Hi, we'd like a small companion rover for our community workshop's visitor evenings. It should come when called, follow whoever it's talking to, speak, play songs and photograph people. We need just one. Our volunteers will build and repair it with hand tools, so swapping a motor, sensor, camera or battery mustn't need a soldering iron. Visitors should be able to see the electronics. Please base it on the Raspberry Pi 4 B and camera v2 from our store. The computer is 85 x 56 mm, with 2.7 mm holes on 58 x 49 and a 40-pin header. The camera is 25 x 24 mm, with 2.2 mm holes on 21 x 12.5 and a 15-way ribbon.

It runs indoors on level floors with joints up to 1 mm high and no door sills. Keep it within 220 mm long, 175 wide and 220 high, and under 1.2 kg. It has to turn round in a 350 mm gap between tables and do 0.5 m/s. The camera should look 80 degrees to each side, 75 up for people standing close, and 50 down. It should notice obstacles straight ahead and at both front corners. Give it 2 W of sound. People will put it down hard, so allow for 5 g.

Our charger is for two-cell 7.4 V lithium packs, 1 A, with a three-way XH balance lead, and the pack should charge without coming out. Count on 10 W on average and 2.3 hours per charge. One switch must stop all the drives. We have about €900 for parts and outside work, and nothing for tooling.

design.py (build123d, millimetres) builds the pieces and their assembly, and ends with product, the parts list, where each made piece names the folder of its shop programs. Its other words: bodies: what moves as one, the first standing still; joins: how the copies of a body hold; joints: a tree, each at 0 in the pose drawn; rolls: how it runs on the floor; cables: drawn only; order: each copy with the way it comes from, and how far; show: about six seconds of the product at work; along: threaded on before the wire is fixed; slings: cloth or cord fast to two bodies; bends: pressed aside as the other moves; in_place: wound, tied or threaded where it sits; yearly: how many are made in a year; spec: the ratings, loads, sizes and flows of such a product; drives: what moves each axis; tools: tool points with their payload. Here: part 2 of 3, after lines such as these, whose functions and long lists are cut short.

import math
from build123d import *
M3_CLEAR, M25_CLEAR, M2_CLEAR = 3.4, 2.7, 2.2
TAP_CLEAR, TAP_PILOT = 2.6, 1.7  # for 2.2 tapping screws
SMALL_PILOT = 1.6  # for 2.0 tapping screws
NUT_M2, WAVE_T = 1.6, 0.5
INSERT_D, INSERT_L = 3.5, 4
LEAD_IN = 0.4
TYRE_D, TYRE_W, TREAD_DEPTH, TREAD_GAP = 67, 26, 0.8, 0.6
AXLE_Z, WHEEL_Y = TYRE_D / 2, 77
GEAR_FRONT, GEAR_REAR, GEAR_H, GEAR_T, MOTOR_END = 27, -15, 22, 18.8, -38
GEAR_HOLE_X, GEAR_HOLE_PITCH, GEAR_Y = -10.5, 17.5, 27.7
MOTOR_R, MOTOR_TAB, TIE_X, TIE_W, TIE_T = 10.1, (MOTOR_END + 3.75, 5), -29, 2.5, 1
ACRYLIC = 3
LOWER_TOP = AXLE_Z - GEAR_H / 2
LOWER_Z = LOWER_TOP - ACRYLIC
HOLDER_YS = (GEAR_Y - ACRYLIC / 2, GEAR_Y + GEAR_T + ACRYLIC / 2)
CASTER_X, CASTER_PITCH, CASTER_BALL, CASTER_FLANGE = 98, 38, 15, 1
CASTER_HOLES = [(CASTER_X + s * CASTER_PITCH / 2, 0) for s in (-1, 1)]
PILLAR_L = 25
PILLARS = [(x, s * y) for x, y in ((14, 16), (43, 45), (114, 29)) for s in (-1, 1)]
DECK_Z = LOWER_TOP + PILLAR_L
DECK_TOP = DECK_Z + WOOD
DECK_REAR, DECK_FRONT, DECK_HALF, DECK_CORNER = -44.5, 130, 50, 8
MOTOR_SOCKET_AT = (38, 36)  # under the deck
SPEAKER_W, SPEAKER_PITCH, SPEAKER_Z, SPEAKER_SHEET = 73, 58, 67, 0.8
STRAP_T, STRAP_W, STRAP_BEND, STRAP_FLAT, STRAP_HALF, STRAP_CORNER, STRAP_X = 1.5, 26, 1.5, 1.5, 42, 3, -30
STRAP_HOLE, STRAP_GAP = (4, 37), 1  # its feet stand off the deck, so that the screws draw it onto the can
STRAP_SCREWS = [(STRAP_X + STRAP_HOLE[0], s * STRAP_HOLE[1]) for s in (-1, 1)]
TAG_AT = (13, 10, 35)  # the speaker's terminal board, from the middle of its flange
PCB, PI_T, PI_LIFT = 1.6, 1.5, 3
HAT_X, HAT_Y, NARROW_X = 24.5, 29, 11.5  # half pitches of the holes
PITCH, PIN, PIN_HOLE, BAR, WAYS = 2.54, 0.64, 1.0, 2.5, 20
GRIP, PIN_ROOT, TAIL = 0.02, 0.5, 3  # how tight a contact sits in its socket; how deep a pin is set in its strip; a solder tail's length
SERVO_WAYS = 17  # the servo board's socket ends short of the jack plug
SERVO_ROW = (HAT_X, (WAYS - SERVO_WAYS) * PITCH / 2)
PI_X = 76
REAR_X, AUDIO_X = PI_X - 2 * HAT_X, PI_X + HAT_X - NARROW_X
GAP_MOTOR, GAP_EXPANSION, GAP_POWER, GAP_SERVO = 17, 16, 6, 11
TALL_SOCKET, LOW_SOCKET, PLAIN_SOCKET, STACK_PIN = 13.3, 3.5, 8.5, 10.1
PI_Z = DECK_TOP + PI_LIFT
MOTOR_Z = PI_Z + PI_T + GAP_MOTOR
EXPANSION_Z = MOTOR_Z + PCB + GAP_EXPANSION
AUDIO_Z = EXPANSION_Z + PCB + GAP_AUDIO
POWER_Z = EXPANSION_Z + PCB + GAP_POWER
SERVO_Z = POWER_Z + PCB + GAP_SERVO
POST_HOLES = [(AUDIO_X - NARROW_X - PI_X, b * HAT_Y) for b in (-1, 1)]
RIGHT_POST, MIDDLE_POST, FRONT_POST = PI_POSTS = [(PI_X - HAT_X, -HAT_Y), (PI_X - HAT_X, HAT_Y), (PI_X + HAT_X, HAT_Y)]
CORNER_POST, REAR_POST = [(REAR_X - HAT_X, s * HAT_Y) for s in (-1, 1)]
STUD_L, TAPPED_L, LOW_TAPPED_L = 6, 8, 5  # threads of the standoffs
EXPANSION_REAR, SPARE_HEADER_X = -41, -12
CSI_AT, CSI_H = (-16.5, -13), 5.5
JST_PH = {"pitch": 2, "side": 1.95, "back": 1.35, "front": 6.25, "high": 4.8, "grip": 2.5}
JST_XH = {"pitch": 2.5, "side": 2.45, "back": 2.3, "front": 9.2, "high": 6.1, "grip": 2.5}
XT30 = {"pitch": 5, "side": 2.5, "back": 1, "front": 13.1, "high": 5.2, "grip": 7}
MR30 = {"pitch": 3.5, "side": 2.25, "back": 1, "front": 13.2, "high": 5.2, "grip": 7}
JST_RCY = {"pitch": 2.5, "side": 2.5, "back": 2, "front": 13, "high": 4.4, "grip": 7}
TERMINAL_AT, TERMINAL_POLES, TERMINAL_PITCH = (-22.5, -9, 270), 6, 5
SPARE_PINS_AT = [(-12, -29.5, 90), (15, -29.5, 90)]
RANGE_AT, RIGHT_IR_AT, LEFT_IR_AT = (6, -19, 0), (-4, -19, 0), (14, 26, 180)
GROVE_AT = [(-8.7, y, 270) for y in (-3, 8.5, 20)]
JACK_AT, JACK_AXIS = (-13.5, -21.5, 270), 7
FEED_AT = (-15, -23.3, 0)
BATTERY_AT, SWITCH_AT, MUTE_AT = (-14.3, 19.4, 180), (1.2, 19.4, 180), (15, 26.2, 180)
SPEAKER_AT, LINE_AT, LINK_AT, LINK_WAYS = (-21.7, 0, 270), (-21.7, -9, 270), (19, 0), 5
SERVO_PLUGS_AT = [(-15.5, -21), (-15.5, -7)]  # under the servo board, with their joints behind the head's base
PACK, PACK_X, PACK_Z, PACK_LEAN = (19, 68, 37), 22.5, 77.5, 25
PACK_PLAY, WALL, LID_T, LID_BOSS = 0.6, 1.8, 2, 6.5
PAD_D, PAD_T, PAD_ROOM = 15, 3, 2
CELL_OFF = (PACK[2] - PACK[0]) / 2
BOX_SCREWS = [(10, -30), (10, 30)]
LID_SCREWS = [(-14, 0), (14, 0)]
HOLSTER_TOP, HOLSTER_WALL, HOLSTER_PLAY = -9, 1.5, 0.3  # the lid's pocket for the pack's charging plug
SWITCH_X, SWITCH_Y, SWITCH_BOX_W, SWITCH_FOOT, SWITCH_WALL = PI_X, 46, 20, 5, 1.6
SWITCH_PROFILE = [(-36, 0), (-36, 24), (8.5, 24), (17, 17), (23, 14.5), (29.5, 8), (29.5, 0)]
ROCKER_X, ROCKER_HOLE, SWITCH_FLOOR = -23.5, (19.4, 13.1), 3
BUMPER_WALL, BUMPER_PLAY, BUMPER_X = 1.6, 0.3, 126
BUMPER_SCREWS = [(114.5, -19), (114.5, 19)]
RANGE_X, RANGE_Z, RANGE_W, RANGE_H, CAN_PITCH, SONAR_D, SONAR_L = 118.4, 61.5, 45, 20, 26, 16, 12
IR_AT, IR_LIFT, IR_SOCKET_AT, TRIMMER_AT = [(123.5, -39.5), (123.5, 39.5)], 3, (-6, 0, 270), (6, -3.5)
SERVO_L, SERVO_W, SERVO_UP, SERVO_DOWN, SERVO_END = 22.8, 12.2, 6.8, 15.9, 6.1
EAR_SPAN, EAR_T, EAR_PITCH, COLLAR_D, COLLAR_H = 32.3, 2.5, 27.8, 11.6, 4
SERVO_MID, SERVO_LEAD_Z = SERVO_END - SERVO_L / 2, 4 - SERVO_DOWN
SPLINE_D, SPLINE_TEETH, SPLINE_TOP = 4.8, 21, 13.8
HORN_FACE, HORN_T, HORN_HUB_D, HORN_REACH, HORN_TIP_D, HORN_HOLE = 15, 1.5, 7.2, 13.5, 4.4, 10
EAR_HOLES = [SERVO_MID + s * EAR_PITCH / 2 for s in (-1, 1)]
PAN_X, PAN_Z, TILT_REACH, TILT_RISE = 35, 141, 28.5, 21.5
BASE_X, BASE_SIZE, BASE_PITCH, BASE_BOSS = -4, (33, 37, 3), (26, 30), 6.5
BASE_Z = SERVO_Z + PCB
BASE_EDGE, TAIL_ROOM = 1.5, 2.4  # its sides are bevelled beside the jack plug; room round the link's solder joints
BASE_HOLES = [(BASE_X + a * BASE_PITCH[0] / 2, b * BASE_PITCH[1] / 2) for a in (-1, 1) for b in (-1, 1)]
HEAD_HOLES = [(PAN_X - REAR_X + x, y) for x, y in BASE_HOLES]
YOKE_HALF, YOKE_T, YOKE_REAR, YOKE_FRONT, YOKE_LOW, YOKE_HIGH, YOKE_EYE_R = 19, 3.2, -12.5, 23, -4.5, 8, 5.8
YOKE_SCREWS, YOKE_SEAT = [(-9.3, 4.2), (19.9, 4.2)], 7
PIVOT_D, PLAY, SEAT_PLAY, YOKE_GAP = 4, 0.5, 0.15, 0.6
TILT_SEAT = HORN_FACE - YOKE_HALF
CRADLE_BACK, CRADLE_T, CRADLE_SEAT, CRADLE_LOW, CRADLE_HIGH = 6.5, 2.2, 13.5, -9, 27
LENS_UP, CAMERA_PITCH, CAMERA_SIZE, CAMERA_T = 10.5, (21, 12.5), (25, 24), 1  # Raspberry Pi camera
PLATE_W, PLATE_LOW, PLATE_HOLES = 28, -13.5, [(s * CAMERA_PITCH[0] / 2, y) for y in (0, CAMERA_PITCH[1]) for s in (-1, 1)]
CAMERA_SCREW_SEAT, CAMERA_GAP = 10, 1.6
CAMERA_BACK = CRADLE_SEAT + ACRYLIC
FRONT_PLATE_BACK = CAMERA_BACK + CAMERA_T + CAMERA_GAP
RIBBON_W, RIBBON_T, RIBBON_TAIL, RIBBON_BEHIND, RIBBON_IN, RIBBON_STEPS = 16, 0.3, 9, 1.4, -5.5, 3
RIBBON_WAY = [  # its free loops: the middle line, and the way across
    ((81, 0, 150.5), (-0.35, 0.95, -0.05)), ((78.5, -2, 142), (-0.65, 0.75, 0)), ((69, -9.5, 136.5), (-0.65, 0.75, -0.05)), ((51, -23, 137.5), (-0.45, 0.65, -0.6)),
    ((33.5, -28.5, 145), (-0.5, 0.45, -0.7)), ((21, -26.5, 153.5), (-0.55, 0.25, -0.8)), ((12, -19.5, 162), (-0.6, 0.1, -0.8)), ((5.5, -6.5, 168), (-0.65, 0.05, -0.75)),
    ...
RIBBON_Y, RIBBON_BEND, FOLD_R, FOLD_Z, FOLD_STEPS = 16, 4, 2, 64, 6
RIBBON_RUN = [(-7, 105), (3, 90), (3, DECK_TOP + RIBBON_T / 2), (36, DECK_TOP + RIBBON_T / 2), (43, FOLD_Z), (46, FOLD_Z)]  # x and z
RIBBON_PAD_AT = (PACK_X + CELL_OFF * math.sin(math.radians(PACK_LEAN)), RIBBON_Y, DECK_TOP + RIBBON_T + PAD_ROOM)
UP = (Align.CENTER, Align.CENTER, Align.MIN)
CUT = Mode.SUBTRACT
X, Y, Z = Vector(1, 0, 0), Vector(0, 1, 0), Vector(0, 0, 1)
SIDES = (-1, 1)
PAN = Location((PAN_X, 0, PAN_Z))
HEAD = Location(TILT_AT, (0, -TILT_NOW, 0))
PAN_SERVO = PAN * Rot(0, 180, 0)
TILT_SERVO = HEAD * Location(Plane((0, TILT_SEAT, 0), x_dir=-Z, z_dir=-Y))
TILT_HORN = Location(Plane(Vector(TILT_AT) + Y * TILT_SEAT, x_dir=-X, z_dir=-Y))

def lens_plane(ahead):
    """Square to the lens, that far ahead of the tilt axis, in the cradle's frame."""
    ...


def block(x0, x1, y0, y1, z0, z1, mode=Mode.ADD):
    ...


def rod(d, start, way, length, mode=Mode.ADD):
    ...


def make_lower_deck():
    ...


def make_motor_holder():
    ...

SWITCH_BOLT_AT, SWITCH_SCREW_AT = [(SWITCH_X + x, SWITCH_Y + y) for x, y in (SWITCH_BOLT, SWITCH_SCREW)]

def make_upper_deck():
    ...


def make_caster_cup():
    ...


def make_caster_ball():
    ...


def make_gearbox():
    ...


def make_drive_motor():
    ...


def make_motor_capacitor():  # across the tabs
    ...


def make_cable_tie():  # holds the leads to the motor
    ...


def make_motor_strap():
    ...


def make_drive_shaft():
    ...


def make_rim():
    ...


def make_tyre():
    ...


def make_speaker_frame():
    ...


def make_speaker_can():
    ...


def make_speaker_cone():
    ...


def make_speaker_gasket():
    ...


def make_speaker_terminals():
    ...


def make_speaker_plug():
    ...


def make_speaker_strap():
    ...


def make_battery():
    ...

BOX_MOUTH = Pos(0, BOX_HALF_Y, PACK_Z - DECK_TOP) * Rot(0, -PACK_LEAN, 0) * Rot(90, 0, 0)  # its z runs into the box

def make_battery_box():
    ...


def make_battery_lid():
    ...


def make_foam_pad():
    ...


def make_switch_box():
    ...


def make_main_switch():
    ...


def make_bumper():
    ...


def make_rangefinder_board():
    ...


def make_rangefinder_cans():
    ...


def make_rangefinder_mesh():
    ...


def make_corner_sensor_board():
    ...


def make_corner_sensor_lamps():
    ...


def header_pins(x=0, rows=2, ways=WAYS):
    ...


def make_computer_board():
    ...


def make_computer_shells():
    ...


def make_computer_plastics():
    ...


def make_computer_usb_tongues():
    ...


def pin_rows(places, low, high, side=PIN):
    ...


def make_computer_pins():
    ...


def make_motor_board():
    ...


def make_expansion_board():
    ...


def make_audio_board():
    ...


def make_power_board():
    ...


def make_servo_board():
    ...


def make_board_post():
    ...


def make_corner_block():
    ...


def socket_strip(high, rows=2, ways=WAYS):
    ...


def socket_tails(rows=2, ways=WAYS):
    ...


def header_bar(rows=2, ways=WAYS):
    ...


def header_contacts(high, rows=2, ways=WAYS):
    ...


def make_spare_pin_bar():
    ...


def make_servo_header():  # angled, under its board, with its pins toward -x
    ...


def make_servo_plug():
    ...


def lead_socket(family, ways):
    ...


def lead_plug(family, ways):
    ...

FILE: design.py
def make_terminal_block():
    half = TERMINAL_POLES * TERMINAL_PITCH / 2
    with BuildPart() as housing:
        with BuildSketch(Plane.YZ):
            Polygon((-4, 0), (3.6, 0), (3.6, 7), (2.6, 10), (-2.6, 10), (-4, 7), align=None)
        extrude(amount=half, both=True)
        with GridLocations(TERMINAL_PITCH, 0, TERMINAL_POLES, 1):
            block(-1.8, 1.8, -4, 1.5, 1.3, 5.2, CUT)
            rod(3.8, (0, 0, 8.5), Z, 2, CUT)
    return housing.part


def make_terminal_screws():
    with BuildPart() as screws:
        with GridLocations(TERMINAL_PITCH, 0, TERMINAL_POLES, 1):
            rod(3.6, (0, 0, 8.5), Z, 1.2)
            block(-0.3, 0.3, -2, 2, 9.1, 10, CUT)
    return screws.part


JACK_NOSE, JACK_CONTACT_YS = 5, (1.5, 5.5, 9.5)


def make_jack_socket():
    with BuildPart() as socket:
        block(-4, 4, -1.2, 12.8, 0, JACK_AXIS + 3.3)
        chamfer(socket.edges().filter_by(Axis.Y).group_by(Axis.Z)[-1], 1.2)
        rod(6, (0, 0, JACK_AXIS), -Y, JACK_NOSE)
        rod(3.5 - GRIP, (0, -JACK_NOSE, JACK_AXIS), Y, 15, CUT)  # 3.5 mm jack
    return socket.part


def make_jack_contacts():
    top = JACK_AXIS + 3.3
    with BuildPart() as contacts:
        for y in JACK_CONTACT_YS:
            block(-2.8, 2.8, y - 0.9, y + 0.9, top, top + 0.3)
            for s in SIDES:
                block(s * 4, s * 4.3, y - 0.5, y + 0.5, 0, 5)
    return contacts.part


JACK_GRIP, JACK_BOOT = 15, 18


def make_jack_plug():
    with BuildPart() as plug:
        rod(3.5, (0, 0, 0), Y, 14)
        rod(5.6, (0, 0, 0), -Y, JACK_GRIP)
        chamfer(plug.edges().filter_by(GeomType.CIRCLE).sort_by(SortBy.RADIUS)[-2:], 0.5)
        rod(3.8, (0, 0, 0), -Y, JACK_GRIP + JACK_BOOT)
        for k in range(6):  # ribs of the boot
            rod(5 - 0.2 * k, (0, -JACK_GRIP - 0.8 - 2.8 * k, 0), -Y, 1.8)
    return plug.part


# Servos


def make_servo_case():
    with BuildPart() as case:
        block(SERVO_END - SERVO_L, SERVO_END, -SERVO_W / 2, SERVO_W / 2, -SERVO_DOWN, SERVO_UP)
        fillet(case.edges().filter_by(Axis.Z), 0.6)
        for z in (3.6, -10.2):  # seams between lid, middle and floor
            with BuildSketch(Plane.XY.offset(z)):
                with Locations((SERVO_MID, 0)):
                    Rectangle(SERVO_L + 1, SERVO_W + 1)
                    Rectangle(SERVO_L - 0.5, SERVO_W - 0.5, mode=CUT)
            extrude(amount=0.25, mode=CUT)
        with BuildSketch():
            with Locations((SERVO_MID, 0)):
                RectangleRounded(EAR_SPAN, SERVO_W, 1)
            with Locations(*[(x, 0) for x in EAR_HOLES]):
                Circle(1.05, mode=CUT)
        extrude(amount=EAR_T)
        rod(COLLAR_D, (0, 0, SERVO_UP), Z, COLLAR_H)
        rod(5.6, (-6.6, 0, SERVO_UP), Z, COLLAR_H)
        rod(SPLINE_D + 0.1, (0, 0, SERVO_UP), Z, COLLAR_H, CUT)
        with Locations((SERVO_MID, 0, -SERVO_DOWN)):
            with GridLocations(SERVO_L - 3.6, SERVO_W - 3.6, 2, 2):
                Cylinder(1.1, 0.8, align=UP, mode=CUT)
        block(SERVO_END - 1.5, SERVO_END, -2, 2, SERVO_LEAD_Z - 0.85, SERVO_LEAD_Z + 0.85, CUT)  # where the lead comes out
    return case.part


def make_servo_case_screws():
    with BuildPart() as screws:
        with Locations((SERVO_MID, 0, -SERVO_DOWN)):
            with GridLocations(SERVO_L - 3.6, SERVO_W - 3.6, 2, 2):
                Cylinder(1.1, 0.8, align=UP)
                Box(1.4, 0.3, 0.3, align=UP, mode=CUT)
    return screws.part


def spline_plan():
    with BuildSketch() as plan:
        Circle(SPLINE_D / 2)
        with PolarLocations(SPLINE_D / 2, SPLINE_TEETH):
            Rectangle(0.5, 0.3, mode=CUT)
    return plan.sketch


def make_servo_output():
    root = SERVO_UP + COLLAR_H + 0.4
    with BuildPart() as output:
        rod(SPLINE_D, (0, 0, SERVO_UP), Z, root - SERVO_UP)
        extrude(Pos(0, 0, root) * spline_plan(), amount=SPLINE_TOP - root)
        rod(2, (0, 0, SPLINE_TOP), -Z, 5, CUT)
    return output.part


def horn_plan(more, reach):
    """One arm of a horn along x, that much larger all round."""
    hub, tip = HORN_HUB_D / 2 + more, HORN_TIP_D / 2 + more
    lean = (hub - tip) / reach
    up = math.sqrt(1 - lean**2)
    with BuildSketch() as plan:
        Circle(hub)
        with Locations((reach, 0)):
            Circle(tip)
        Polygon((hub * lean, -hub * up), (reach + tip * lean, -tip * up), (reach + tip * lean, tip * up), (hub * lean, hub * up), align=None)
    return plan.sketch


def horn(turns, holes):
    low = SERVO_UP + COLLAR_H + 0.5
    arm, spline = horn_plan(0, HORN_REACH), spline_plan()
    with BuildPart() as part:
        rod(HORN_HUB_D, (0, 0, low), Z, HORN_FACE - low)
        for turn in turns:
            extrude(Pos(0, 0, HORN_FACE) * Rot(0, 0, turn) * arm, amount=-HORN_T)
        extrude(Pos(0, 0, low) * spline, amount=SPLINE_TOP - low, mode=CUT)
        for x, y in [(0, 0), *holes]:
            rod(2.1, (x, y, low), Z, 5, CUT)
    return part.part


def make_pan_horn():
    return horn((90, -90), [(0, -HORN_HOLE), (0, HORN_HOLE)])


def make_tilt_horn():
    return horn((0,), [])


# Head


def make_head_base():
    top = PAN_Z - HORN_FACE + HORN_T - BASE_Z
    recess = horn_plan(SEAT_PLAY, HORN_REACH)
    with BuildPart() as base:
        with BuildSketch():
            with Locations((BASE_X, 0)):
                RectangleRounded(*BASE_SIZE[:2], 3)
        extrude(amount=BASE_SIZE[2])
        chamfer(base.faces().sort_by(Axis.Z)[-1].edges(), BASE_EDGE)
        link, reach = REAR_X + LINK_AT[0] - PAN_X, (LINK_WAYS - 1) * PITCH / 2 + TAIL_ROOM
        block(link - TAIL_ROOM, BASE_SIZE[0], -reach, reach, 0, BASE_SIZE[2], CUT)  # notch round the link's solder joints
        with BuildSketch() as tower:
            Circle(9)
            SlotOverall(2 * HORN_REACH + 8, 9.5, rotation=90)
        extrude(amount=top)
        for x, y in BASE_HOLES:
            rod(5.5, (x, y, 0), Z, BASE_BOSS)
            rod(TAP_PILOT, (x, y, 0), Z, BASE_BOSS, CUT)
        for s in SIDES:  # seat of the pan horn
            extrude(Pos(0, 0, top) * Rot(0, 0, s * 90) * recess, amount=-HORN_T, mode=CUT)
            rod(SMALL_PILOT, (0, s * HORN_HOLE, 0), Z, top, CUT)
        rod(5.5, (0, 0, 0), Z, top, CUT)  # way to the horn's screw
        rod(13, (0, 0, 0), Z, top - 4, CUT)
        chamfer(base.faces().sort_by(Axis.Z)[-1].inner_wires()[0].edges(), 0.3)
    return base.part


def yoke_half(side):
    """The half on that side of y = 0, about the pan axis at the seat of the servo's ears; the two clamp the servo's flanks."""
    inner = YOKE_HALF - YOKE_T
    with BuildPart() as half:
        block(YOKE_REAR, YOKE_FRONT, side * YOKE_GAP / 2, side * YOKE_HALF, YOKE_LOW, YOKE_HIGH)
        chamfer(half.edges().filter_by(Axis.X).group_by(Axis.Z)[0].sort_by(Axis.Y)[-1 if side > 0 else 0], 2)
        with BuildSketch(Plane.XZ.offset(-side * (inner + YOKE_T / 2))) as plate:
            Polygon((YOKE_REAR, YOKE_HIGH), (YOKE_FRONT, YOKE_HIGH), (TILT_REACH + 5, TILT_RISE - 2.9), (TILT_REACH, TILT_RISE + YOKE_EYE_R), (16, TILT_RISE + 5), align=None)
            with Locations((TILT_REACH, TILT_RISE)):
                Circle(YOKE_EYE_R)
            with BuildSketch(mode=CUT) as window:
                Polygon((-1, 9.5), (19.5, 9.5), (23, 14.5), (12, 17), align=None)
                fillet(window.vertices(), 1)
        extrude(amount=YOKE_T / 2, both=True)
        block(-SERVO_END - PLAY / 2, SERVO_L - SERVO_END + PLAY / 2, 0, side * SERVO_W / 2, YOKE_LOW, YOKE_HIGH, CUT)
        block(-SERVO_MID - (EAR_SPAN + PLAY) / 2, -SERVO_MID + (EAR_SPAN + PLAY) / 2, 0, side * SERVO_W / 2, -EAR_T - 0.4, 0, CUT)
        block(-5.5, 16, side * (SERVO_W / 2 + 2), side * inner, YOKE_LOW + 2.5, YOKE_HIGH, CUT)
    return half.part


def make_right_yoke():
    half, recess = yoke_half(-1), horn_plan(SEAT_PLAY, HORN_REACH)
    eye = Plane((TILT_REACH, -YOKE_HALF, TILT_RISE), x_dir=-X, z_dir=-Y)
    with BuildPart() as yoke:
        add(half)
        extrude(eye * recess, amount=-HORN_T, mode=CUT)  # keys the horn; the plate is caught between its arm and the servo's collar
        rod(10, eye.origin + Y * YOKE_T, Y, HORN_FACE - YOKE_T - SERVO_UP - COLLAR_H - PLAY)  # thrust face for the servo's collar
        rod(HORN_HUB_D + 2 * SEAT_PLAY, eye.origin, Y, 2 * YOKE_T, CUT)
        chamfer(yoke.edges().filter_by(Plane.XZ).group_by(Axis.Y)[0].filter_by(lambda e: recess.face().distance_to(eye.to_local_coords(e.center())) < 0.01), 0.3)
        for x, z in YOKE_SCREWS:
            rod(TAP_PILOT, (x, 0, z), -Y, 10, CUT)
    return yoke.part


def make_left_yoke():
    half = yoke_half(1)
    with BuildPart() as yoke:
        add(half)
        with Locations(Location(Plane((TILT_REACH, YOKE_HALF - YOKE_T, TILT_RISE), z_dir=-Y))):
            CounterSinkHole((PIVOT_D + PLAY) / 2, (PIVOT_D + PLAY) / 2 + LEAD_IN, YOKE_T, counter_sink_angle=90)
        for x, z in YOKE_SCREWS:
            rod(TAP_CLEAR, (x, 0, z), Y, YOKE_HALF, CUT)
            rod(4.6, (x, YOKE_SEAT, z), Y, YOKE_HALF, CUT)
    return yoke.part


def make_cradle():
    """About the tilt axis, with x along the camera's line of sight."""
    face, half, cheek = CRADLE_BACK + CRADLE_T, PLATE_W / 2, YOKE_HALF - YOKE_T - PLAY
    low, high = LENS_UP + PLATE_LOW - PLAY, LENS_UP + PLATE_LOW + PLATE_W + PLAY
    with BuildPart() as cradle:
        with BuildSketch(Plane.YZ.offset(CRADLE_BACK)) as back:
            with Locations((0, (CRADLE_LOW + CRADLE_HIGH) / 2)):
                Rectangle(PLATE_W, CRADLE_HIGH - CRADLE_LOW)
            fillet(back.vertices().group_by(Axis.Y)[-1], 6)
            fillet(back.vertices().group_by(Axis.Y)[0], 2)
        extrude(amount=CRADLE_SEAT - CRADLE_BACK)
        block(face, CRADLE_SEAT, -half, half, CRADLE_LOW, high - 4.5, CUT)
        block(face, CRADLE_SEAT, 4 - half, half - 4, CRADLE_LOW, high - 1, CUT)
        block(CRADLE_SEAT, CAMERA_BACK, -6, 6, high, CRADLE_HIGH)  # tabs that clasp a 28 mm camera plate
        for s in SIDES:
            block(face, CAMERA_BACK, s * 9.5, s * half, low - 2, low)
            block(face, CRADLE_SEAT, s * 11, s * half, low, low + 3)
            rod(7, (face, s * CAMERA_PITCH[0] / 2, LENS_UP), X, CRADLE_SEAT - face)
            rod(4.5, (CRADLE_BACK, s * CAMERA_PITCH[0] / 2, LENS_UP), X, CAMERA_SCREW_SEAT - CRADLE_BACK, CUT)
            rod(TAP_CLEAR, (CRADLE_BACK, s * CAMERA_PITCH[0] / 2, LENS_UP), X, 10, CUT)
        for x in EAR_HOLES:  # posts for the servo's ears
            block(0, face, TILT_SEAT, TILT_SEAT + 7, -x - 2.2, -x + 2.2)
            rod(4.4, (0, TILT_SEAT, -x), Y, 7)
            rod(SMALL_PILOT, (0, TILT_SEAT, -x), Y, 7, CUT)
        rod(10, (0, cheek, 0), -Y, 3)  # cheek and pivot
        block(0, face, cheek - 3, cheek, -5, 5)
        rod(PIVOT_D, (0, cheek, 0), Y, YOKE_HALF - cheek)
        chamfer(cradle.faces().sort_by(Axis.Y)[-1].edges(), LEAD_IN)
    return cradle.part


def make_rear_plate():
    with BuildPart() as plate:
        with BuildSketch() as plan:
            with Locations((0, PLATE_LOW + PLATE_W / 2)):
                Rectangle(PLATE_W, PLATE_W)
            fillet(plan.vertices().group_by(Axis.Y)[-1], 4)
            with Locations((0, PLATE_LOW)):  # room for the ribbon's socket and the parts on the camera's back
                RectangleRounded(21.6, 20, 1, mode=CUT)
                RectangleRounded(14, 2 * PLATE_W - 8, 2, mode=CUT)
            with Locations(*PLATE_HOLES[:2]):
                Circle(M2_CLEAR / 2, mode=CUT)
        extrude(amount=ACRYLIC)
    return plate.part


def make_front_plate():
    with BuildPart() as plate:
        with BuildSketch() as plan:
            with Locations((0, PLATE_LOW)):
                Rectangle(PLATE_W, PLATE_W + 3, align=(Align.CENTER, Align.MIN))
                Rectangle(PLATE_W + 3, 6, align=(Align.CENTER, Align.MIN))
            fillet(plan.vertices().group_by(Axis.Y)[-1], 4.5)
            with Locations((0, -2.7)):
                RectangleRounded(9.2, 14.6, 0.5, mode=CUT)
            with Locations(*PLATE_HOLES):
                Circle(M2_CLEAR / 2, mode=CUT)
        extrude(amount=ACRYLIC)
    return plate.part


CAMERA_LOW = CAMERA_PITCH[1] + 2 - CAMERA_SIZE[1]


def make_camera_board():
    with BuildPart() as board:
        with BuildSketch():
            with Locations((0, CAMERA_LOW + CAMERA_SIZE[1] / 2)):
                RectangleRounded(*CAMERA_SIZE, 2)
            with Locations(*PLATE_HOLES):
                Circle(M2_CLEAR / 2, mode=CUT)
        extrude(amount=CAMERA_T)
        block(-10.3, 10.3, CAMERA_LOW, CAMERA_LOW + 5.5, -2.8, 0)  # ribbon socket
        block(-RIBBON_W / 2, RIBBON_W / 2, CAMERA_LOW, RIBBON_IN, -RIBBON_BEHIND - RIBBON_T / 2, -RIBBON_BEHIND + RIBBON_T / 2, CUT)
    return board.part


def make_camera_lens():
    with BuildPart() as lens:
        block(-4.25, 4.25, -4.25, 4.25, CAMERA_T, CAMERA_T + 3.3)
        block(-3.8, 3.8, -9, -4.25, CAMERA_T, CAMERA_T + 1.5)
        rod(7.2, (0, 0, CAMERA_T), Z, 5.2)
        with Locations((0, 0, CAMERA_T + 5.2)):
            CounterSinkHole(1, 2.2, 1.2, counter_sink_angle=120)
    return lens.part


def ribbon_section(point, across, ahead, width=RIBBON_W):
    return Plane(point - PAN.position, x_dir=across, z_dir=ahead) * Rectangle(width, RIBBON_T)


def make_ribbon():
    """15-way flat cable from the camera's socket to the computer's, about the pan axis. It bends and twists, but never in its own plane."""
    down, run = -Plane(HEAD).z_dir, [Vector(x, RIBBON_Y, z) for x, z in RIBBON_RUN]
    start = (HEAD * Pos(CAMERA_BACK - RIBBON_BEHIND, 0, LENS_UP + RIBBON_IN - RIBBON_TAIL)).position
    socket = Vector(PI_X + CSI_AT[0], CSI_AT[1], PI_Z + PI_T + 1)
    stations = [(start, Y), *RIBBON_WAY, (run[0], Y)]
    steps = list(range(len(stations)))
    middle, edge = (Edge.make_spline([Vector(point) + Vector(across).normalized() * out for point, across in stations],
                                     tangents=[down * 10, (run[1] - run[0]).normalized() * 14], parameters=steps, scale=False) for out in (0, 1))
    loops = []
    for k in range(RIBBON_STEPS * steps[-1] + 1):
        here, ahead = k / RIBBON_STEPS, Vector(middle.geom_adaptor().DN(k / RIBBON_STEPS, 1)).normalized()
        point = Vector(middle.geom_adaptor().Value(here))
        across = Vector(edge.geom_adaptor().Value(here)) - point
        loops.append(ribbon_section(point, across - ahead * across.dot(ahead), ahead))
    crease, outward = (X - Y).normalized(), (X + Y).normalized()
    centre = Vector(socket.X, RIBBON_Y, FOLD_Z + FOLD_R) - X * (math.pi * FOLD_R * crease.X)
    fold = [ribbon_section(centre + (crease * a + outward * math.sin(a) - Z * math.cos(a)) * FOLD_R, crease, outward * math.cos(a) + Z * math.sin(a), RIBBON_W / crease.X)
            for a in (k * math.pi / FOLD_STEPS for k in range(FOLD_STEPS + 1))]
    drop = [Vector(socket.X, y, FOLD_Z + 2 * FOLD_R) for y in (0, socket.Y)] + [socket]
    before, after = ribbon_section(run[-1], -Y, X), ribbon_section(drop[0], X, -Y)
    with BuildPart() as ribbon:
        loft(loops)
        extrude(loops[0], amount=-RIBBON_TAIL)
        for section, points in ((loops[-1], run), (after, drop)):
            with BuildLine() as way:
                FilletPolyline(*[point - PAN.position for point in points], radius=RIBBON_BEND)
            sweep(section, way.line)
        for sections in ([before, fold[0]], fold, [fold[-1], after]):
            loft(sections)
    return ribbon.part


# Standard parts


def pan_screw(d, length, tapping=False):
    head, high = (1.9 * d, 0.83 * d) if tapping else {2: (4, 1.6), 2.5: (5, 2.1), 3: (5.6, 2.4)}[d]
    tip, point = (0.1 * d, 0.8 * d) if tapping else (0.38 * d, 0.12 * d)
    with BuildPart() as screw:
        with BuildSketch(Plane.XZ):
            Polygon((0, -length), (tip, -length), (d / 2, point - length), (d / 2, 0), (head / 2, 0), (head / 2, 0.45 * high),
                    (0.42 * head, 0.8 * high), (0.29 * head, high), (0, high), align=None)
        revolve(axis=Axis.Z)
        with PolarLocations(0, 2, angular_range=180):
            block(-0.25 * head, 0.25 * head, -0.1 * d, 0.1 * d, high / 2, high, CUT)
    return screw.part


def sunk_screw(length):
    with BuildPart() as screw:
        with BuildSketch(Plane.XZ):
            Polygon((0, -length), (1.2, -length), (1.5, 0.3 - length), (1.5, -1.86), (3.36, 0), (0, 0), align=None)
        revolve(axis=Axis.Z)
        with BuildSketch():
            RegularPolygon(1, 6, major_radius=False)
        extrude(amount=-1.1, mode=CUT)
    return screw.part


def hexagon(d, flats, length, deep=None, stud=0):
    """A nut, or a standoff that is tapped so deep at each end, or at its top only if it has a stud."""
    with BuildPart() as part:
        with BuildSketch():
            RegularPolygon(flats / 2, 6, major_radius=False)
        extrude(amount=length)
        rod(d, (0, 0, length), -Z, deep or length, CUT)
        if stud:
            rod(d, (0, 0, 0), -Z, stud)
        elif deep:
            rod(d, (0, 0, 0), Z, deep, CUT)
    return part.part


def lock_nut():
    """M3, with a nylon insert."""
    with BuildPart() as nut:
        add(hexagon(3, 5.5, 2.4))
        with Locations((0, 0, 2.4)):
            Cone(2.6, 2.2, 1.6, align=UP)
        rod(3, (0, 0, 0), Z, 4, CUT)
    return nut.part


def sleeve(bore, d, length, way=Z):
    with BuildPart() as part:
        rod(d, (0, 0, 0), way, length)
        rod(bore, (0, 0, 0), way, length, CUT)
    return part.part


# Places
PI, MOTOR_BOARD, EXPANSION_BOARD = Pos(PI_X, 0, PI_Z), Pos(PI_X, 0, MOTOR_Z), Pos(PI_X, 0, EXPANSION_Z)
AUDIO_BOARD, POWER_BOARD, SERVO_BOARD = Pos(AUDIO_X, 0, AUDIO_Z), Pos(REAR_X, 0, POWER_Z), Pos(REAR_X, 0, SERVO_Z)
SPEAKER = Pos(DECK_REAR, 0, SPEAKER_Z)
SPEAKER_PLUG = SPEAKER * Pos(TAG_AT) * Pos(0, 0, 0.5)
MOUTH = Pos(PACK_X, 0, DECK_TOP) * BOX_MOUTH
BATTERY = MOUTH * Pos(0, 0, PAD_ROOM)
SWITCH = Pos(SWITCH_X + ROCKER_X, SWITCH_Y, DECK_TOP + SWITCH_PROFILE[1][1])
RANGEFINDER = Location(Plane((RANGE_X, 0, RANGE_Z), x_dir=Y, z_dir=X))
CORNER_SENSORS = [Pos(x, y, DECK_TOP + IR_LIFT) for x, y in IR_AT]
MOTORS = [Location(Plane((0, s * GEAR_Y, AXLE_Z), x_dir=X, z_dir=Y * s)) for s in SIDES]
WHEELS = [Location(Plane((0, s * WHEEL_Y, AXLE_Z), x_dir=X * -s, z_dir=Y * s)) for s in SIDES]
MOTOR_BOLTS = [motor * Pos(GEAR_HOLE_X, s * GEAR_HOLE_PITCH / 2, 0) for motor in MOTORS for s in SIDES]
CAMERA_SCREWS = [Pos(x, y, 0) for x, y in PLATE_HOLES[:2]]
FLIP = Rot(180, 0, 0)


def on(board, seat):
    return board * Pos(seat[0], seat[1], PCB) * Rot(0, 0, seat[2])


def up_at(points, z):
    return [Pos(x, y, z) for x, y in points]


def down_at(points, z):
    return [Pos(x, y, z) * FLIP for x, y in points]


RANGE_SOCKET = Pos(RANGE_X - JST_PH["back"], 0, RANGE_Z - 4) * Rot(0, 0, 270)
IR_SOCKETS = [on(sensor, IR_SOCKET_AT) for sensor in CORNER_SENSORS]
PH4_SOCKETS = [on(MOTOR_BOARD, RANGE_AT), on(POWER_BOARD, MUTE_AT), *(on(AUDIO_BOARD, seat) for seat in reversed(GROVE_AT))]
PH3_SOCKETS = [on(MOTOR_BOARD, RIGHT_IR_AT), on(MOTOR_BOARD, LEFT_IR_AT), on(POWER_BOARD, LINE_AT)]
PH2_SOCKET, XH2_SOCKET = on(POWER_BOARD, SPEAKER_AT), on(POWER_BOARD, FEED_AT)
POWER_SOCKET, SWITCH_SOCKET = on(POWER_BOARD, BATTERY_AT), on(POWER_BOARD, SWITCH_AT)
MOTOR_SOCKETS = [Location(Plane((MOTOR_SOCKET_AT[0], s * MOTOR_SOCKET_AT[1], DECK_Z), x_dir=-Y, z_dir=-Z)) for s in SIDES]
CHARGE_PLUG = MOUTH * Pos(0, HOLSTER_TOP - JST_XH["front"], -LID_T) * FLIP
TERMINAL, JACK = on(MOTOR_BOARD, TERMINAL_AT), on(AUDIO_BOARD, JACK_AT)
JACK_PLUG = JACK * Pos(0, -JACK_NOSE, JACK_AXIS)
SERVO_HEADERS = [SERVO_BOARD * Pos(x, y, 0) for x, y in SERVO_PLUGS_AT]

if __name__ == "__main__":
    pillar, deck_screw, nut = hexagon(3, 5.5, PILLAR_L, TAPPED_L), sunk_screw(12), lock_nut()
    m3x8, m3x10, m3x16, m3x30 = (pan_screw(3, length) for length in (8, 10, 16, 30))
    board_screw, horn_screw, camera_screw = pan_screw(2.5, 8), pan_screw(2, 5), pan_screw(2, 20)

    computer_screw, camera_nut, camera_spacer = pan_screw(2.5, 16), hexagon(2, 4, NUT_M2), sleeve(M2_CLEAR, 4, CAMERA_GAP)
    small_tapping, short_tapping, long_tapping = pan_screw(2, 8, True), pan_screw(2.2, 6.5, True), pan_screw(2.2, 13, True)
    strap_screw, wave_washer = pan_screw(2.9, 9.5, True), sleeve(3.2, 7, WAVE_T)
    spacer, insert = sleeve(3.2, 6, IR_LIFT), sleeve(2.5, INSERT_D, INSERT_L, -Z)
    tapped_spacer, brass_standoff = hexagon(2.5, 5, PI_LIFT), hexagon(2.5, 5, GAP_MOTOR, TAPPED_L)
    tall_standoff, top_standoff = (hexagon(2.5, 5, gap, TAPPED_L, STUD_L) for gap in (GAP_EXPANSION, GAP_SERVO))
    holder, gearbox, motor, motor_strap, shaft = make_motor_holder(), make_gearbox(), make_drive_motor(), make_motor_strap(), make_drive_shaft()
    capacitor, tie = make_motor_capacitor(), make_cable_tie()
    rim, tyre, post, pad = make_rim(), make_tyre(), make_board_post(), make_foam_pad()
    sensor_board, sensor_lamps = make_corner_sensor_board(), make_corner_sensor_lamps()
    servo_case, servo_screws, servo_output = make_servo_case(), make_servo_case_screws(), make_servo_output()
    tall_strip, bar = socket_strip(TALL_SOCKET), header_bar()
    stack_pins = pin_rows(header_pins(), -PIN_ROOT, STACK_PIN)
    spare_bar, spare_pins = make_spare_pin_bar(), pin_rows(header_pins(0, 1, 3), -PCB - 0.8, BAR + 6)
    ph3_socket, ph3_plug, ph4_socket, ph4_plug = lead_socket(JST_PH, 3), lead_plug(JST_PH, 3), lead_socket(JST_PH, 4), lead_plug(JST_PH, 4)
    motor_socket, motor_plug, servo_header, servo_plug = lead_socket(JST_RCY, 2), lead_plug(JST_RCY, 2), make_servo_header(), make_servo_plug()
    header = Pos(HAT_X, 0, 0)
    assembly = Compound(children=[
        Pos(0, 0, LOWER_Z) * make_lower_deck(),  # Lower deck-1
        Pos(0, 0, DECK_Z) * make_upper_deck(),  # Upper deck-1
        *[place * pillar for place in up_at(PILLARS, LOWER_TOP)],  # Pillar
        *[place * deck_screw for place in up_at(PILLARS, DECK_TOP - 0.04)],  # Deck screw
        *[place * wave_washer for place in down_at(PILLARS, LOWER_Z)],  # Chassis washer
        *[place * m3x8 for place in down_at(PILLARS, LOWER_Z - WAVE_T)],  # Chassis screw
        *[place * m3x10 for place in down_at(CASTER_HOLES, LOWER_Z - CASTER_FLANGE)],  # Caster screw
        Pos(CASTER_X, 0, LOWER_Z) * make_caster_cup(),  # Caster cup-1
        Pos(CASTER_X, 0, CASTER_BALL / 2) * make_caster_ball(),  # Caster ball-1
        *[place * nut for place in up_at(CASTER_HOLES, LOWER_TOP)],  # Caster nut
        *[Pos(GEAR_HOLE_X, s * y + ACRYLIC / 2, LOWER_Z) * Rot(90, 0, 0) * holder for s in SIDES for y in HOLDER_YS],  # Motor holder
        *[place * gearbox for place in MOTORS],  # Gearbox
        *[place * motor for place in MOTORS],  # Drive motor
        *[place * motor_strap for place in MOTORS],  # Motor strap
        *[place * shaft for place in MOTORS],  # Drive shaft
        *[place * capacitor for place in MOTORS],  # Motor capacitor
        *[place * tie for place in MOTORS],  # Cable tie
        *[place * Pos(0, 0, GEAR_T + ACRYLIC) * m3x30 for place in MOTOR_BOLTS],  # Motor screw
        *[place * Pos(0, 0, -ACRYLIC) * FLIP * nut for place in MOTOR_BOLTS],  # Motor nut
        *[place * motor_socket for place in MOTOR_SOCKETS],  # Motor socket
        *[place * motor_plug for place in MOTOR_SOCKETS],  # Motor plug
        *[place * rim for place in WHEELS],  # Rim
        *[place * Pos(0, 0, -TYRE_W / 2) * tyre for place in WHEELS],  # Tyre
        SPEAKER * make_speaker_frame(),  # Speaker frame-1
        SPEAKER * make_speaker_can(),  # Speaker magnet can-1
        SPEAKER * make_speaker_cone(),  # Speaker cone-1
        SPEAKER * make_speaker_gasket(),  # Speaker gasket-1
        SPEAKER * make_speaker_terminals(),  # Speaker terminals-1
        SPEAKER_PLUG * make_speaker_plug(),  # Speaker plug-1
        Pos(STRAP_X, 0, DECK_TOP + STRAP_GAP) * make_speaker_strap(),  # Speaker strap-1
        *[place * strap_screw for place in up_at(STRAP_SCREWS, DECK_TOP + STRAP_GAP + STRAP_T)],  # Strap screw
        Pos(PACK_X, 0, DECK_TOP) * make_battery_box(),  # Battery box-1
        *[place * long_tapping for place in down_at([*BOX_SCREWS, SWITCH_SCREW_AT], DECK_Z)],  # Box screw
        BATTERY * make_battery(),  # Battery-1
        MOUTH * make_battery_lid(),  # Battery lid-1
        MOUTH * Pos(0, -CELL_OFF, 0) * pad,  # Battery pad-1
        Pos(RIBBON_PAD_AT) * FLIP * pad,  # Ribbon pad-1
        CHARGE_PLUG * lead_plug(JST_XH, 3),  # Charging plug-1
        *[MOUTH * place * short_tapping for place in down_at(LID_SCREWS, -LID_T)],  # Lid screw
        *[place * insert for place in up_at([REAR_POST, CORNER_POST], POWER_Z)],  # Insert
        Pos(SWITCH_X, SWITCH_Y, DECK_TOP) * make_switch_box(),  # Switch box-1
        SWITCH * make_main_switch(),  # Main switch-1
        *[place * m3x16 for place in up_at([SWITCH_BOLT_AT], DECK_TOP + SWITCH_FOOT) + up_at(IR_AT, DECK_TOP + IR_LIFT + PCB)],  # Mounting screw
        *[place * nut for place in down_at([SWITCH_BOLT_AT, *IR_AT], DECK_Z)],  # Deck nut
        Pos(BUMPER_X, 0, DECK_TOP) * make_bumper(),  # Bumper-1
        *[place * long_tapping for place in down_at(BUMPER_SCREWS, DECK_Z)],  # Bumper screw
        RANGEFINDER * make_rangefinder_board(),  # Rangefinder board-1
        RANGEFINDER * make_rangefinder_cans(),  # Rangefinder cans-1
        RANGEFINDER * make_rangefinder_mesh(),  # Rangefinder mesh-1
        RANGE_SOCKET * ph4_socket,  # Rangefinder socket-1
        *[place * sensor_board for place in CORNER_SENSORS],  # Corner sensor board
        *[place * sensor_lamps for place in CORNER_SENSORS],  # Corner sensor diodes
        *[place * ph3_socket for place in IR_SOCKETS],  # Corner sensor socket
        *[place * spacer for place in up_at(IR_AT, DECK_TOP)],  # Spacer
        *[place * tapped_spacer for place in up_at(PI_POSTS, DECK_TOP)],  # Tapped spacer
        PI * make_computer_board(),  # Computer board-1
        PI * make_computer_shells(),  # Computer port shells-1
        PI * make_computer_plastics(),  # Computer sockets and chips-1
        PI * make_computer_usb_tongues(),  # Computer USB tongues-1
        PI * make_computer_pins(),  # Computer pins-1
        *[place * computer_screw for place in down_at(PI_POSTS, DECK_Z)],  # Computer screw
        *[place * brass_standoff for place in up_at(PI_POSTS, PI_Z + PI_T)],  # Brass standoff
        *[place * tall_standoff for place in up_at([MIDDLE_POST, FRONT_POST], MOTOR_Z + PCB)],  # Tall standoff
        Pos(*MIDDLE_POST, EXPANSION_Z + PCB) * hexagon(2.5, 5, GAP_POWER, LOW_TAPPED_L, STUD_L),  # Low standoff-1
        *[place * top_standoff for place in up_at([REAR_POST, MIDDLE_POST], POWER_Z + PCB)],  # Top standoff
        Pos(*CORNER_POST, POWER_Z + PCB) * make_corner_block(),  # Corner block-1
        Pos(*CORNER_POST, BASE_Z) * pan_screw(2.5, 20),  # Corner screw-1
        *[EXPANSION_BOARD * place * post for place in up_at(POST_HOLES, PCB)],  # Board post
        *[place * board_screw for place in up_at([REAR_POST, MIDDLE_POST], BASE_Z) + up_at([FRONT_POST], EXPANSION_Z + PCB) + up_at([RIGHT_POST], MOTOR_Z + PCB)],  # Board screw
        MOTOR_BOARD * make_motor_board(),  # Motor board-1
        EXPANSION_BOARD * make_expansion_board(),  # Expansion board-1
        AUDIO_BOARD * make_audio_board(),  # Audio board-1
        POWER_BOARD * make_power_board(),  # Power board-1
        SERVO_BOARD * make_servo_board(),  # Servo board-1
        *[board * header * tall_strip for board in (MOTOR_BOARD, EXPANSION_BOARD)],  # Stacking socket
        *[board * header * stack_pins for board in (MOTOR_BOARD, EXPANSION_BOARD)],  # Stacking pins
        EXPANSION_BOARD * Pos(SPARE_HEADER_X, 0, 0) * bar,  # Spare header bar-1
        EXPANSION_BOARD * Pos(SPARE_HEADER_X, 0, 0) * header_contacts(6),  # Spare header pins-1
        EXPANSION_BOARD * Pos(-HAT_X, 0, 0) * bar,  # Low header bar-1
        EXPANSION_BOARD * Pos(-HAT_X, 0, 0) * header_contacts(LOW_SOCKET - PIN_ROOT),  # Low header pins-1
        AUDIO_BOARD * Pos(NARROW_X, 0, 0) * tall_strip,  # Audio board socket-1
        AUDIO_BOARD * Pos(NARROW_X, 0, 0) * socket_tails(),  # Audio board socket tails-1
        POWER_BOARD * header * socket_strip(LOW_SOCKET),  # Low socket-1
        POWER_BOARD * header * stack_pins,  # Low socket pins-1
        SERVO_BOARD * Pos(*SERVO_ROW, 0) * socket_strip(PLAIN_SOCKET, 2, SERVO_WAYS),  # Servo board socket-1
        SERVO_BOARD * Pos(*SERVO_ROW, 0) * socket_tails(2, SERVO_WAYS),  # Servo board socket tails-1
        POWER_BOARD * Pos(*LINK_AT, 0) * header_bar(1, LINK_WAYS),  # Link header bar-1
        POWER_BOARD * Pos(*LINK_AT, 0) * header_contacts(6, 1, LINK_WAYS),  # Link header pins-1
        SERVO_BOARD * Pos(*LINK_AT, 0) * socket_strip(PLAIN_SOCKET, 1, LINK_WAYS),  # Link socket-1
        SERVO_BOARD * Pos(*LINK_AT, 0) * socket_tails(1, LINK_WAYS),  # Link socket tails-1
        TERMINAL * make_terminal_block(),  # Terminal block-1
        TERMINAL * make_terminal_screws(),  # Terminal clamps-1
        *[on(MOTOR_BOARD, seat) * spare_bar for seat in SPARE_PINS_AT],  # Yellow header bar
        *[on(MOTOR_BOARD, seat) * spare_pins for seat in SPARE_PINS_AT],  # Yellow header pins
        *[place * ph4_socket for place in PH4_SOCKETS],  # Four way socket
        *[place * ph4_plug for place in [*PH4_SOCKETS[:3], RANGE_SOCKET]],  # Four way plug
        *[place * ph3_socket for place in PH3_SOCKETS],  # Three way socket
        *[place * ph3_plug for place in PH3_SOCKETS + IR_SOCKETS],  # Three way plug
        PH2_SOCKET * lead_socket(JST_PH, 2),  # Two way socket-1
        PH2_SOCKET * lead_plug(JST_PH, 2),  # Two way plug-1
        XH2_SOCKET * lead_socket(JST_XH, 2),  # Feed socket-1
        XH2_SOCKET * lead_plug(JST_XH, 2),  # Feed plug-1
        POWER_SOCKET * lead_socket(XT30, 2),  # Power socket-1
        POWER_SOCKET * lead_plug(XT30, 2),  # Power plug-1
        SWITCH_SOCKET * lead_socket(MR30, 3),  # Switch socket-1
        SWITCH_SOCKET * lead_plug(MR30, 3),  # Switch plug-1
        JACK * make_jack_socket(),  # Jack socket-1
        JACK * make_jack_contacts(),  # Jack socket contacts-1
        JACK_PLUG * make_jack_plug(),  # Jack plug-1
        *[place * servo_header for place in SERVO_HEADERS],  # Servo header
        *[place * servo_plug for place in SERVO_HEADERS],  # Servo plug
        Pos(PAN_X, 0, BASE_Z) * make_head_base(),  # Head base-1
        *[SERVO_BOARD * place * short_tapping for place in down_at(HEAD_HOLES, 0)],  # Base screw
        PAN_SERVO * make_pan_horn(),  # Pan horn-1
        TILT_HORN * make_tilt_horn(),  # Tilt horn-1
        *[place * servo_case for place in (PAN_SERVO, TILT_SERVO)],  # Servo case
        *[place * servo_screws for place in (PAN_SERVO, TILT_SERVO)],  # Servo case ties
        *[place * servo_output for place in (PAN_SERVO, TILT_HORN)],  # Servo output
        *[place * Pos(0, 0, HORN_FACE) * horn_screw for place in (PAN_SERVO, TILT_HORN)],  # Horn screw
        *[Pos(PAN_X, s * HORN_HOLE, PAN_Z - HORN_FACE + HORN_T) * small_tapping for s in SIDES],  # Horn arm screw
        *[TILT_SERVO * Pos(x, 0, EAR_T) * small_tapping for x in EAR_HOLES],  # Ear screw
        PAN * make_right_yoke(),  # Right yoke-1
        PAN * make_left_yoke(),  # Left yoke-1
        *[PAN * Pos(x, YOKE_SEAT, z) * Rot(-90, 0, 0) * long_tapping for x, z in YOKE_SCREWS],  # Yoke screw
        HEAD * make_cradle(),  # Cradle-1
        HEAD * lens_plane(CRADLE_SEAT) * make_rear_plate(),  # Rear camera plate-1
        HEAD * lens_plane(FRONT_PLATE_BACK) * make_front_plate(),  # Front camera plate-1
        HEAD * lens_plane(CAMERA_BACK) * make_camera_board(),  # Camera board-1
        HEAD * lens_plane(CAMERA_BACK) * make_camera_lens(),  # Camera lens-1
        *[HEAD * lens_plane(CAMERA_SCREW_SEAT) * place * FLIP * camera_screw for place in CAMERA_SCREWS],  # Camera screw
        *[HEAD * lens_plane(CAMERA_BACK + CAMERA_T) * place * camera_spacer for place in CAMERA_SCREWS],  # Camera spacer
        *[HEAD * lens_plane(FRONT_PLATE_BACK + ACRYLIC) * place * camera_nut for place in CAMERA_SCREWS],  # Camera nut
        PAN * make_ribbon(),  # Camera ribbon-1
    ])


def copies(name, *numbers):
    return [f"{name}-{n}" for n in numbers]


def firsts(*names):
    return [f"{name}-1" for name in names]


def put(what, way=None, travel=20):
    what = [what] if isinstance(what, str) else what
    return {"put": what} if way is None else {"put": what, "from": list(way), "travel": travel}


def group(name, way, travel, *steps):
    return [{"group": name, "steps": list(steps)}, put("@" + name, way, travel)]


def made(folder, material, finish):
    return {"folder": folder, "material": material, "finish": finish}


def bought(name, material, finish, grams, **more):
    return {"bought": name, "material": material, "finish": finish, "grams": grams, **more}


def thread(male, d, pitch, start, end):
    return {"male": male, "d": d, "pitch": pitch, "from": [0, 0, start], "to": [0, 0, end]}


def studded(length, tapped, grams):
    return bought(f"hexagon standoff M2.5 x {length}, male-female, stud {STUD_L}, 5 across flats, nylon", "PA6", "black plastic", grams,
                  threads=[thread(True, 2.5, 0.45, 0, -STUD_L), thread(False, 2.5, 0.45, length, length - tapped)])


def aim(place, x, y, z):
    """Where a direction of that place points."""
    return (place * Pos(x, y, z)).position - place.position


def outlet(place, point, way):
    return (place * Pos(point)).position, aim(place, *way)


def crimp(socket, family, offset=0, way=(0, -1, 0)):
    """Where a wire leaves the plug in that socket, so many pitches from its middle."""
    return outlet(socket, (offset * family["pitch"], -family["front"] - family["grip"], family["high"] / 2), way)


def pole(number):
    return outlet(TERMINAL, ((number - (TERMINAL_POLES + 1) / 2) * TERMINAL_PITCH, -3, 3.2), (0, -1, 0))


def wire(d, colour, start, way, end, shift=(0, 0, 0), bodies=()):
    """From one outlet to another; bodies are those that carry its first points."""
    points = [Vector(start[0]), *(Vector(point) + Vector(shift) for point in way), Vector(end[0])]
    ways = [Vector(start[1]), *((c - b).normalized() + (b - a).normalized() for a, b, c in zip(points, points[1:], points[2:])), -Vector(end[1])]
    owners = [*bodies, *["frame"] * len(points)]
    return {"d": d, "finish": f"{colour} plastic", "through": [[body, list(p), list(w.normalized())] for body, p, w in zip(owners, points, ways)]}


GEARMOTOR = "TT gear motor 1:48, centre shaft, 3-6 V, 200 rpm, 1.2 A stalled, 0.078 N m"
WHEEL = "TT wheel 67 x 26, moulded, with its rubber tyre, push fit on a 5.4 double-flat shaft"
CASTER = "ball castor 15 mm, steel, two-hole flange"
LOUDSPEAKER = "loudspeaker 73 mm square, shielded, 4 ohm 5 W"
COMPUTER = "Raspberry Pi 4 Model B, 5.1 V 3 A"
SONAR = "ultrasonic rangefinder HC-SR04 module with JST PH socket, 5 V 15 mA"
OBSTACLE = "infrared obstacle sensor module with JST PH socket, 3.3 V 20 mA"
SERVO = "hobby servo micro 9 g, plastic gears, 4.8-6 V, 0.18 N m"
CAMERA = "Raspberry Pi camera module v2, 8 MP, 3.3 V 0.25 A"
CLAMPS = "terminal block 6 poles, pcb, 5.00 mm, 250 V 10 A"
STACKING = "stacking header 2 x 20, 2.54 mm, extra tall, 3 A"
SPARE_HEADER, LOW_HEADER = "pin header 2 x 20, 2.54 mm, 3 A", "pin header 2 x 20, 2.54 mm, short pins, 3 A"
AUDIO_SOCKET, SERVO_SOCKET = "socket header 2 x 20, 2.54 mm, extra tall, 3 A", "socket header 2 x 17, 2.54 mm, 3 A"
LOW_STACKING = "stacking header 2 x 20, 2.54 mm, low profile, 3 A"
LINK_HEADER, LINK_SOCKET = "pin header 1 x 5, 2.54 mm, 3 A", "socket header 1 x 5, 2.54 mm, 3 A"
YELLOW_HEADER, STEREO_SOCKET = "pin header 1 x 3, 2.54 mm, yellow, 3 A", "stereo jack socket 3.5 mm SJ1-3533NG, 12 V 1 A"
BLACK, WHITE, YELLOW = "#141214 plastic", "#f2eee6 plastic", "#d9b23a plastic"
SIGHT = aim(HEAD, 1, 0, 0)
MOTOR_STALL, SERVO_STALL = 0.078, 0.18
MOTOR_RATED, SERVO_RATED = 0.02, 0.06  # for steady use: a quarter and a third of the stall torque

# Ways of the leads
MOTOR_WAY = [(-19, 23, 33.5), (-9, 22, 35), (1, 23, 39.5), (12, 23.5, 42), (30, 23, 43), (50, 21.5, 43), (63, 24, 44), (68, 30, 45), (65, 35, 45.3)]
RIGHT_PIGTAIL_WAY = [(30, -37, 46), (24.5, -39.5, 46.1), (22.8, -42.5, 47.5), (23.5, -43, 54.5), (28, -42.5, 56.5), (38, -39.5, 56), (44, -29, 58), (44.5, -17, 66), (43, -10, 76)]
LEFT_PIGTAIL_WAY = [(31.5, 32, 45.3), (33, 20, 45.3), (39, 7, 44.5), (42, 1.5, 47), (42, 1, 53), (42, 1, 63), (43, 1, 76)]
TILT_WAY = [(63.5, 10, 147), (66.5, 12, 134), (70, 14, 124), (77, 16, 123), (83, 16, 131), (85, 14, 143), (77, 9, 151), (73.5, -11, 152.5), (75, -18, 159),
            (67, -24, 160), (57, -25, 155), (47, -23.5, 149), (39, -21, 135), (22, -20, 128), (3, -17, 126), (-11, -19, 120.5), (-13.5, -20.5, 113.5)]
PAN_WAY = [(20, 0, 150), (12, -1, 141), (9, 3, 132), (8, 13, 127), (1, 17, 128), (-4, 9, 128), (-9, -2, 124), (-14, -6, 118), (-13, -7, 112.5)]  # its loop is the slack for the pan
CHARGE_WAY = [(0, 10, -8), (0, 7, -14), (0, 1.5, -9.5)]  # from the battery lid
RIGHT_IR_WAY = [(72.5, -33, 80), (76, -42, 80), (85, -53, 75), (97, -58, 68), (104, -56, 63.5), (104.5, -47, 61)]
LEFT_IR_WAY = [(97, 41, 79), (104, 37, 74), (106.8, 37.5, 66)]
BUNDLE = ((-1, (-0.4, -0.4, -0.2)), (0, (0, 0, 0.65)), (1, (0.4, 0.4, -0.2)))
SERVO_CORES = ((-1, "#5a3020"), (0, "#c0392b"), (1, "#e8b84a"))
RANGE_CORES = (  # in the order of the motor board's pins, each with its pin on the rangefinder: trigger, 5 V, echo, ground
    (2, "#e8b860", [(80, -37, 84), (91, -41, 88), (104, -39, 94), (108, -17, 93), (109, 1, 90), (108.5, 7, 77), (105.5, 0, 66)]),
    (1, "#c03858", [(84, -36, 85), (101, -40, 95), (110, -29, 99), (111, -3, 93), (110.5, 4, 80), (105.5, -2.5, 66)]),
    (3, "#182c8c", [(85.5, -33.5, 86), (94, -35, 96), (106, -29, 105), (107, -1, 98), (106.5, 7, 82), (105.5, 2.5, 66)]),
    (4, "black", [(89, -34, 83), (102, -35, 86), (107, -24, 85), (106.5, -4, 78), (106.5, 5, 66)]))


def motor_lead(colour, motor, socket, side, core):
    """From a tab, under the cable tie and along its way to the motor's plug."""
    tab = -side * core
    tied = (motor * Pos(TIE_X + 1, tab * 4, 1.2)).position
    way = [Vector(x + 0.5 * core, side * (y - 0.5 * core), z + 0.6 * core) for x, y, z in MOTOR_WAY]
    return wire(1.2, colour, outlet(motor, (MOTOR_TAB[0] + 0.25, tab * MOTOR_TAB[1], 1), (1, 0, 0)), [tied, *way], crimp(socket, JST_RCY, tab / 2))


def pigtail(colour, socket, side, core, way, number):
    """From a motor's socket, up through the deck to a pole of the terminal block."""
    return wire(1.2, colour, outlet(socket, (-side * core * JST_RCY["pitch"] / 2, 0, JST_RCY["high"] / 2), (0, 1, 0)), way, pole(number), (0.5 * core, -0.5 * side * core, 0.6 * core))


product = {
    "name": "Raspberry Pi companion rover",
    "yearly": 1,
    "pieces": {
        "Lower deck": made("lower_deck", "acrylic", "#123c9c plastic"),
        "Upper deck": made("upper_deck", "plywood", "pine"),
        "Motor holder": made("motor_holder", "acrylic", "#123c9c plastic"),
        "Speaker strap": made("speaker_strap", "aluminium 5052-H32", "aluminium"),
        "Battery box": made("battery_box", "PA12", BLACK),
        "Battery lid": made("battery_lid", "PA12", BLACK),
        "Switch box": made("switch_box", "PA12", BLACK),
        "Bumper": made("bumper", "PA12", "#c4c4cc paint"),
        "Board post": made("board_post", "PA12", "#3c4a78 plastic"),
        "Corner block": made("corner_block", "PA12", WHITE),
        "Motor board": made("motor_board", "FR4", "#1c3c94 plastic"),
        "Expansion board": made("expansion_board", "FR4", "#b42838 plastic"),
        "Audio board": made("audio_board", "FR4", BLACK),
        "Power board": made("power_board", "FR4", "#b42838 plastic"),
        "Servo board": made("servo_board", "FR4", BLACK),
        "Head base": made("head_base", "PA12", BLACK),
        "Right yoke": made("right_yoke", "PA12", BLACK),
        "Left yoke": made("left_yoke", "PA12", BLACK),
        "Cradle": made("cradle", "PA12", BLACK),
        "Rear camera plate": made("rear_camera_plate", "acrylic", BLACK),
        "Front camera plate": made("front_camera_plate", "acrylic", BLACK),
        "Rim": bought(WHEEL, "PA6", "#dcc070 plastic", 13),
        "Tyre": bought(WHEEL, "rubber", "black rubber", 20),
        "Gearbox": bought(GEARMOTOR, "ABS", YELLOW, 11),
        "Drive motor": bought(GEARMOTOR, "steel", "zinc steel", 17),
        "Motor strap": bought(GEARMOTOR, "PVC", "clear", 0.4, flexible=True),
        "Drive shaft": bought(GEARMOTOR, "acetal (POM)", WHITE, 1),
        "Motor capacitor": bought("ceramic disc capacitor 100 nF 50 V, leaded", "tinned copper", "#c87830 paint", 0.15),
        "Cable tie": bought("cable tie 2.5 x 100, nylon, cut off", "PA6", BLACK, 0.25, flexible=True),
        "Caster cup": bought(CASTER, "steel", "zinc steel", 22),
        "Caster ball": bought(CASTER, "steel", "chrome", 14),
        "Speaker frame": bought(LOUDSPEAKER, "steel", "zinc steel", 36),
        "Speaker magnet can": bought(LOUDSPEAKER, "steel", "blackened steel", 178),
        "Speaker cone": bought(LOUDSPEAKER, "card", "#1a1718 paint", 4),
        "Speaker gasket": bought(LOUDSPEAKER, "card", "#1a1718 paint", 0.8),
        "Speaker terminals": bought(LOUDSPEAKER, "brass", "zinc steel", 1),
        "Speaker plug": bought("plug for two 2.8 mm tabs, with boot, 6 A", "PVC", BLACK, 2),
        "Battery": bought("battery pack 2S 18650 lithium-ion 7.4 V 3.4 Ah, 8 A, with thermistor on its protection board and a balance lead", "steel", BLACK, 100),
        **{name: bought("foam pad 15 x 3, round, self-adhesive", "foam", "black foam", 0.05) for name in ("Battery pad", "Ribbon pad")},
        "Charging plug": bought("JST XH plug XHP-3, 3 ways, 3 A", "PA6", WHITE, 0.3),
        "Main switch": {"bought": "SWITCH rocker"},
        "Rangefinder board": bought(SONAR, "FR4", "#1c4c9c paint", 4),
        "Rangefinder cans": bought(SONAR, "aluminium", "aluminium", 4.3),
        "Rangefinder mesh": bought(SONAR, "steel", "blackened steel", 0.2),
        "Rangefinder socket": bought(SONAR, "PA6", WHITE, 0.3),
        "Corner sensor board": bought(OBSTACLE, "FR4", "black paint", 2),
        "Corner sensor diodes": bought(OBSTACLE, "PC", "#2a2630 plastic", 0.5),
        "Corner sensor socket": bought(OBSTACLE, "PA6", WHITE, 0.25),
        "Computer board": bought(COMPUTER, "FR4", "#2c7a48 paint", 19),
        "Computer port shells": bought(COMPUTER, "steel", "nickel", 15),
        "Computer sockets and chips": bought(COMPUTER, "PA6", BLACK, 10),
        "Computer USB tongues": bought(COMPUTER, "PA6", "#1c5ad0 plastic", 0.5),
        "Computer pins": bought(COMPUTER, "brass", "gold", 0.8),
        "Servo case": bought(SERVO, "PC", "#16288c plastic", 8),
        "Servo case ties": bought(SERVO, "steel", "zinc steel", 0.1),
        "Servo output": bought(SERVO, "acetal (POM)", WHITE, 0.7, threads=[thread(False, 2, 0.4, SPLINE_TOP, SPLINE_TOP - 5)]),
        "Pan horn": bought("servo horn, two arms, 21 teeth 4.8 mm", "PA6", WHITE, 0.4),
        "Tilt horn": bought("servo horn, one arm, 21 teeth 4.8 mm", "PA6", "#c8c4dc plastic", 0.3),
        "Camera board": bought(CAMERA, "FR4", "#2c7a48 paint", 2.3),
        "Camera lens": bought(CAMERA, "PC", BLACK, 0.7),
        "Camera ribbon": bought("flat flexible cable, 15 ways, 1 mm pitch, 610 mm", "PET", "#dcdcf0 plastic", 4, flexible=True),
        "Stacking socket": bought(STACKING, "PA6", BLACK, 4),
        "Stacking pins": bought(STACKING, "brass", "gold", 1.4),
        "Spare header bar": bought(SPARE_HEADER, "PA6", "#d8506c plastic", 0.8),
        "Spare header pins": bought(SPARE_HEADER, "brass", "gold", 1.2),
        "Low header bar": bought(LOW_HEADER, "PA6", BLACK, 0.8),
        "Low header pins": bought(LOW_HEADER, "brass", "gold", 0.8),
        "Audio board socket": bought(AUDIO_SOCKET, "PA6", "#b89868 plastic", 4),
        "Audio board socket tails": bought(AUDIO_SOCKET, "brass", "tin", 0.5),
        "Low socket": bought(LOW_STACKING, "PA6", BLACK, 1.2),
        "Low socket pins": bought(LOW_STACKING, "brass", "gold", 1.4),
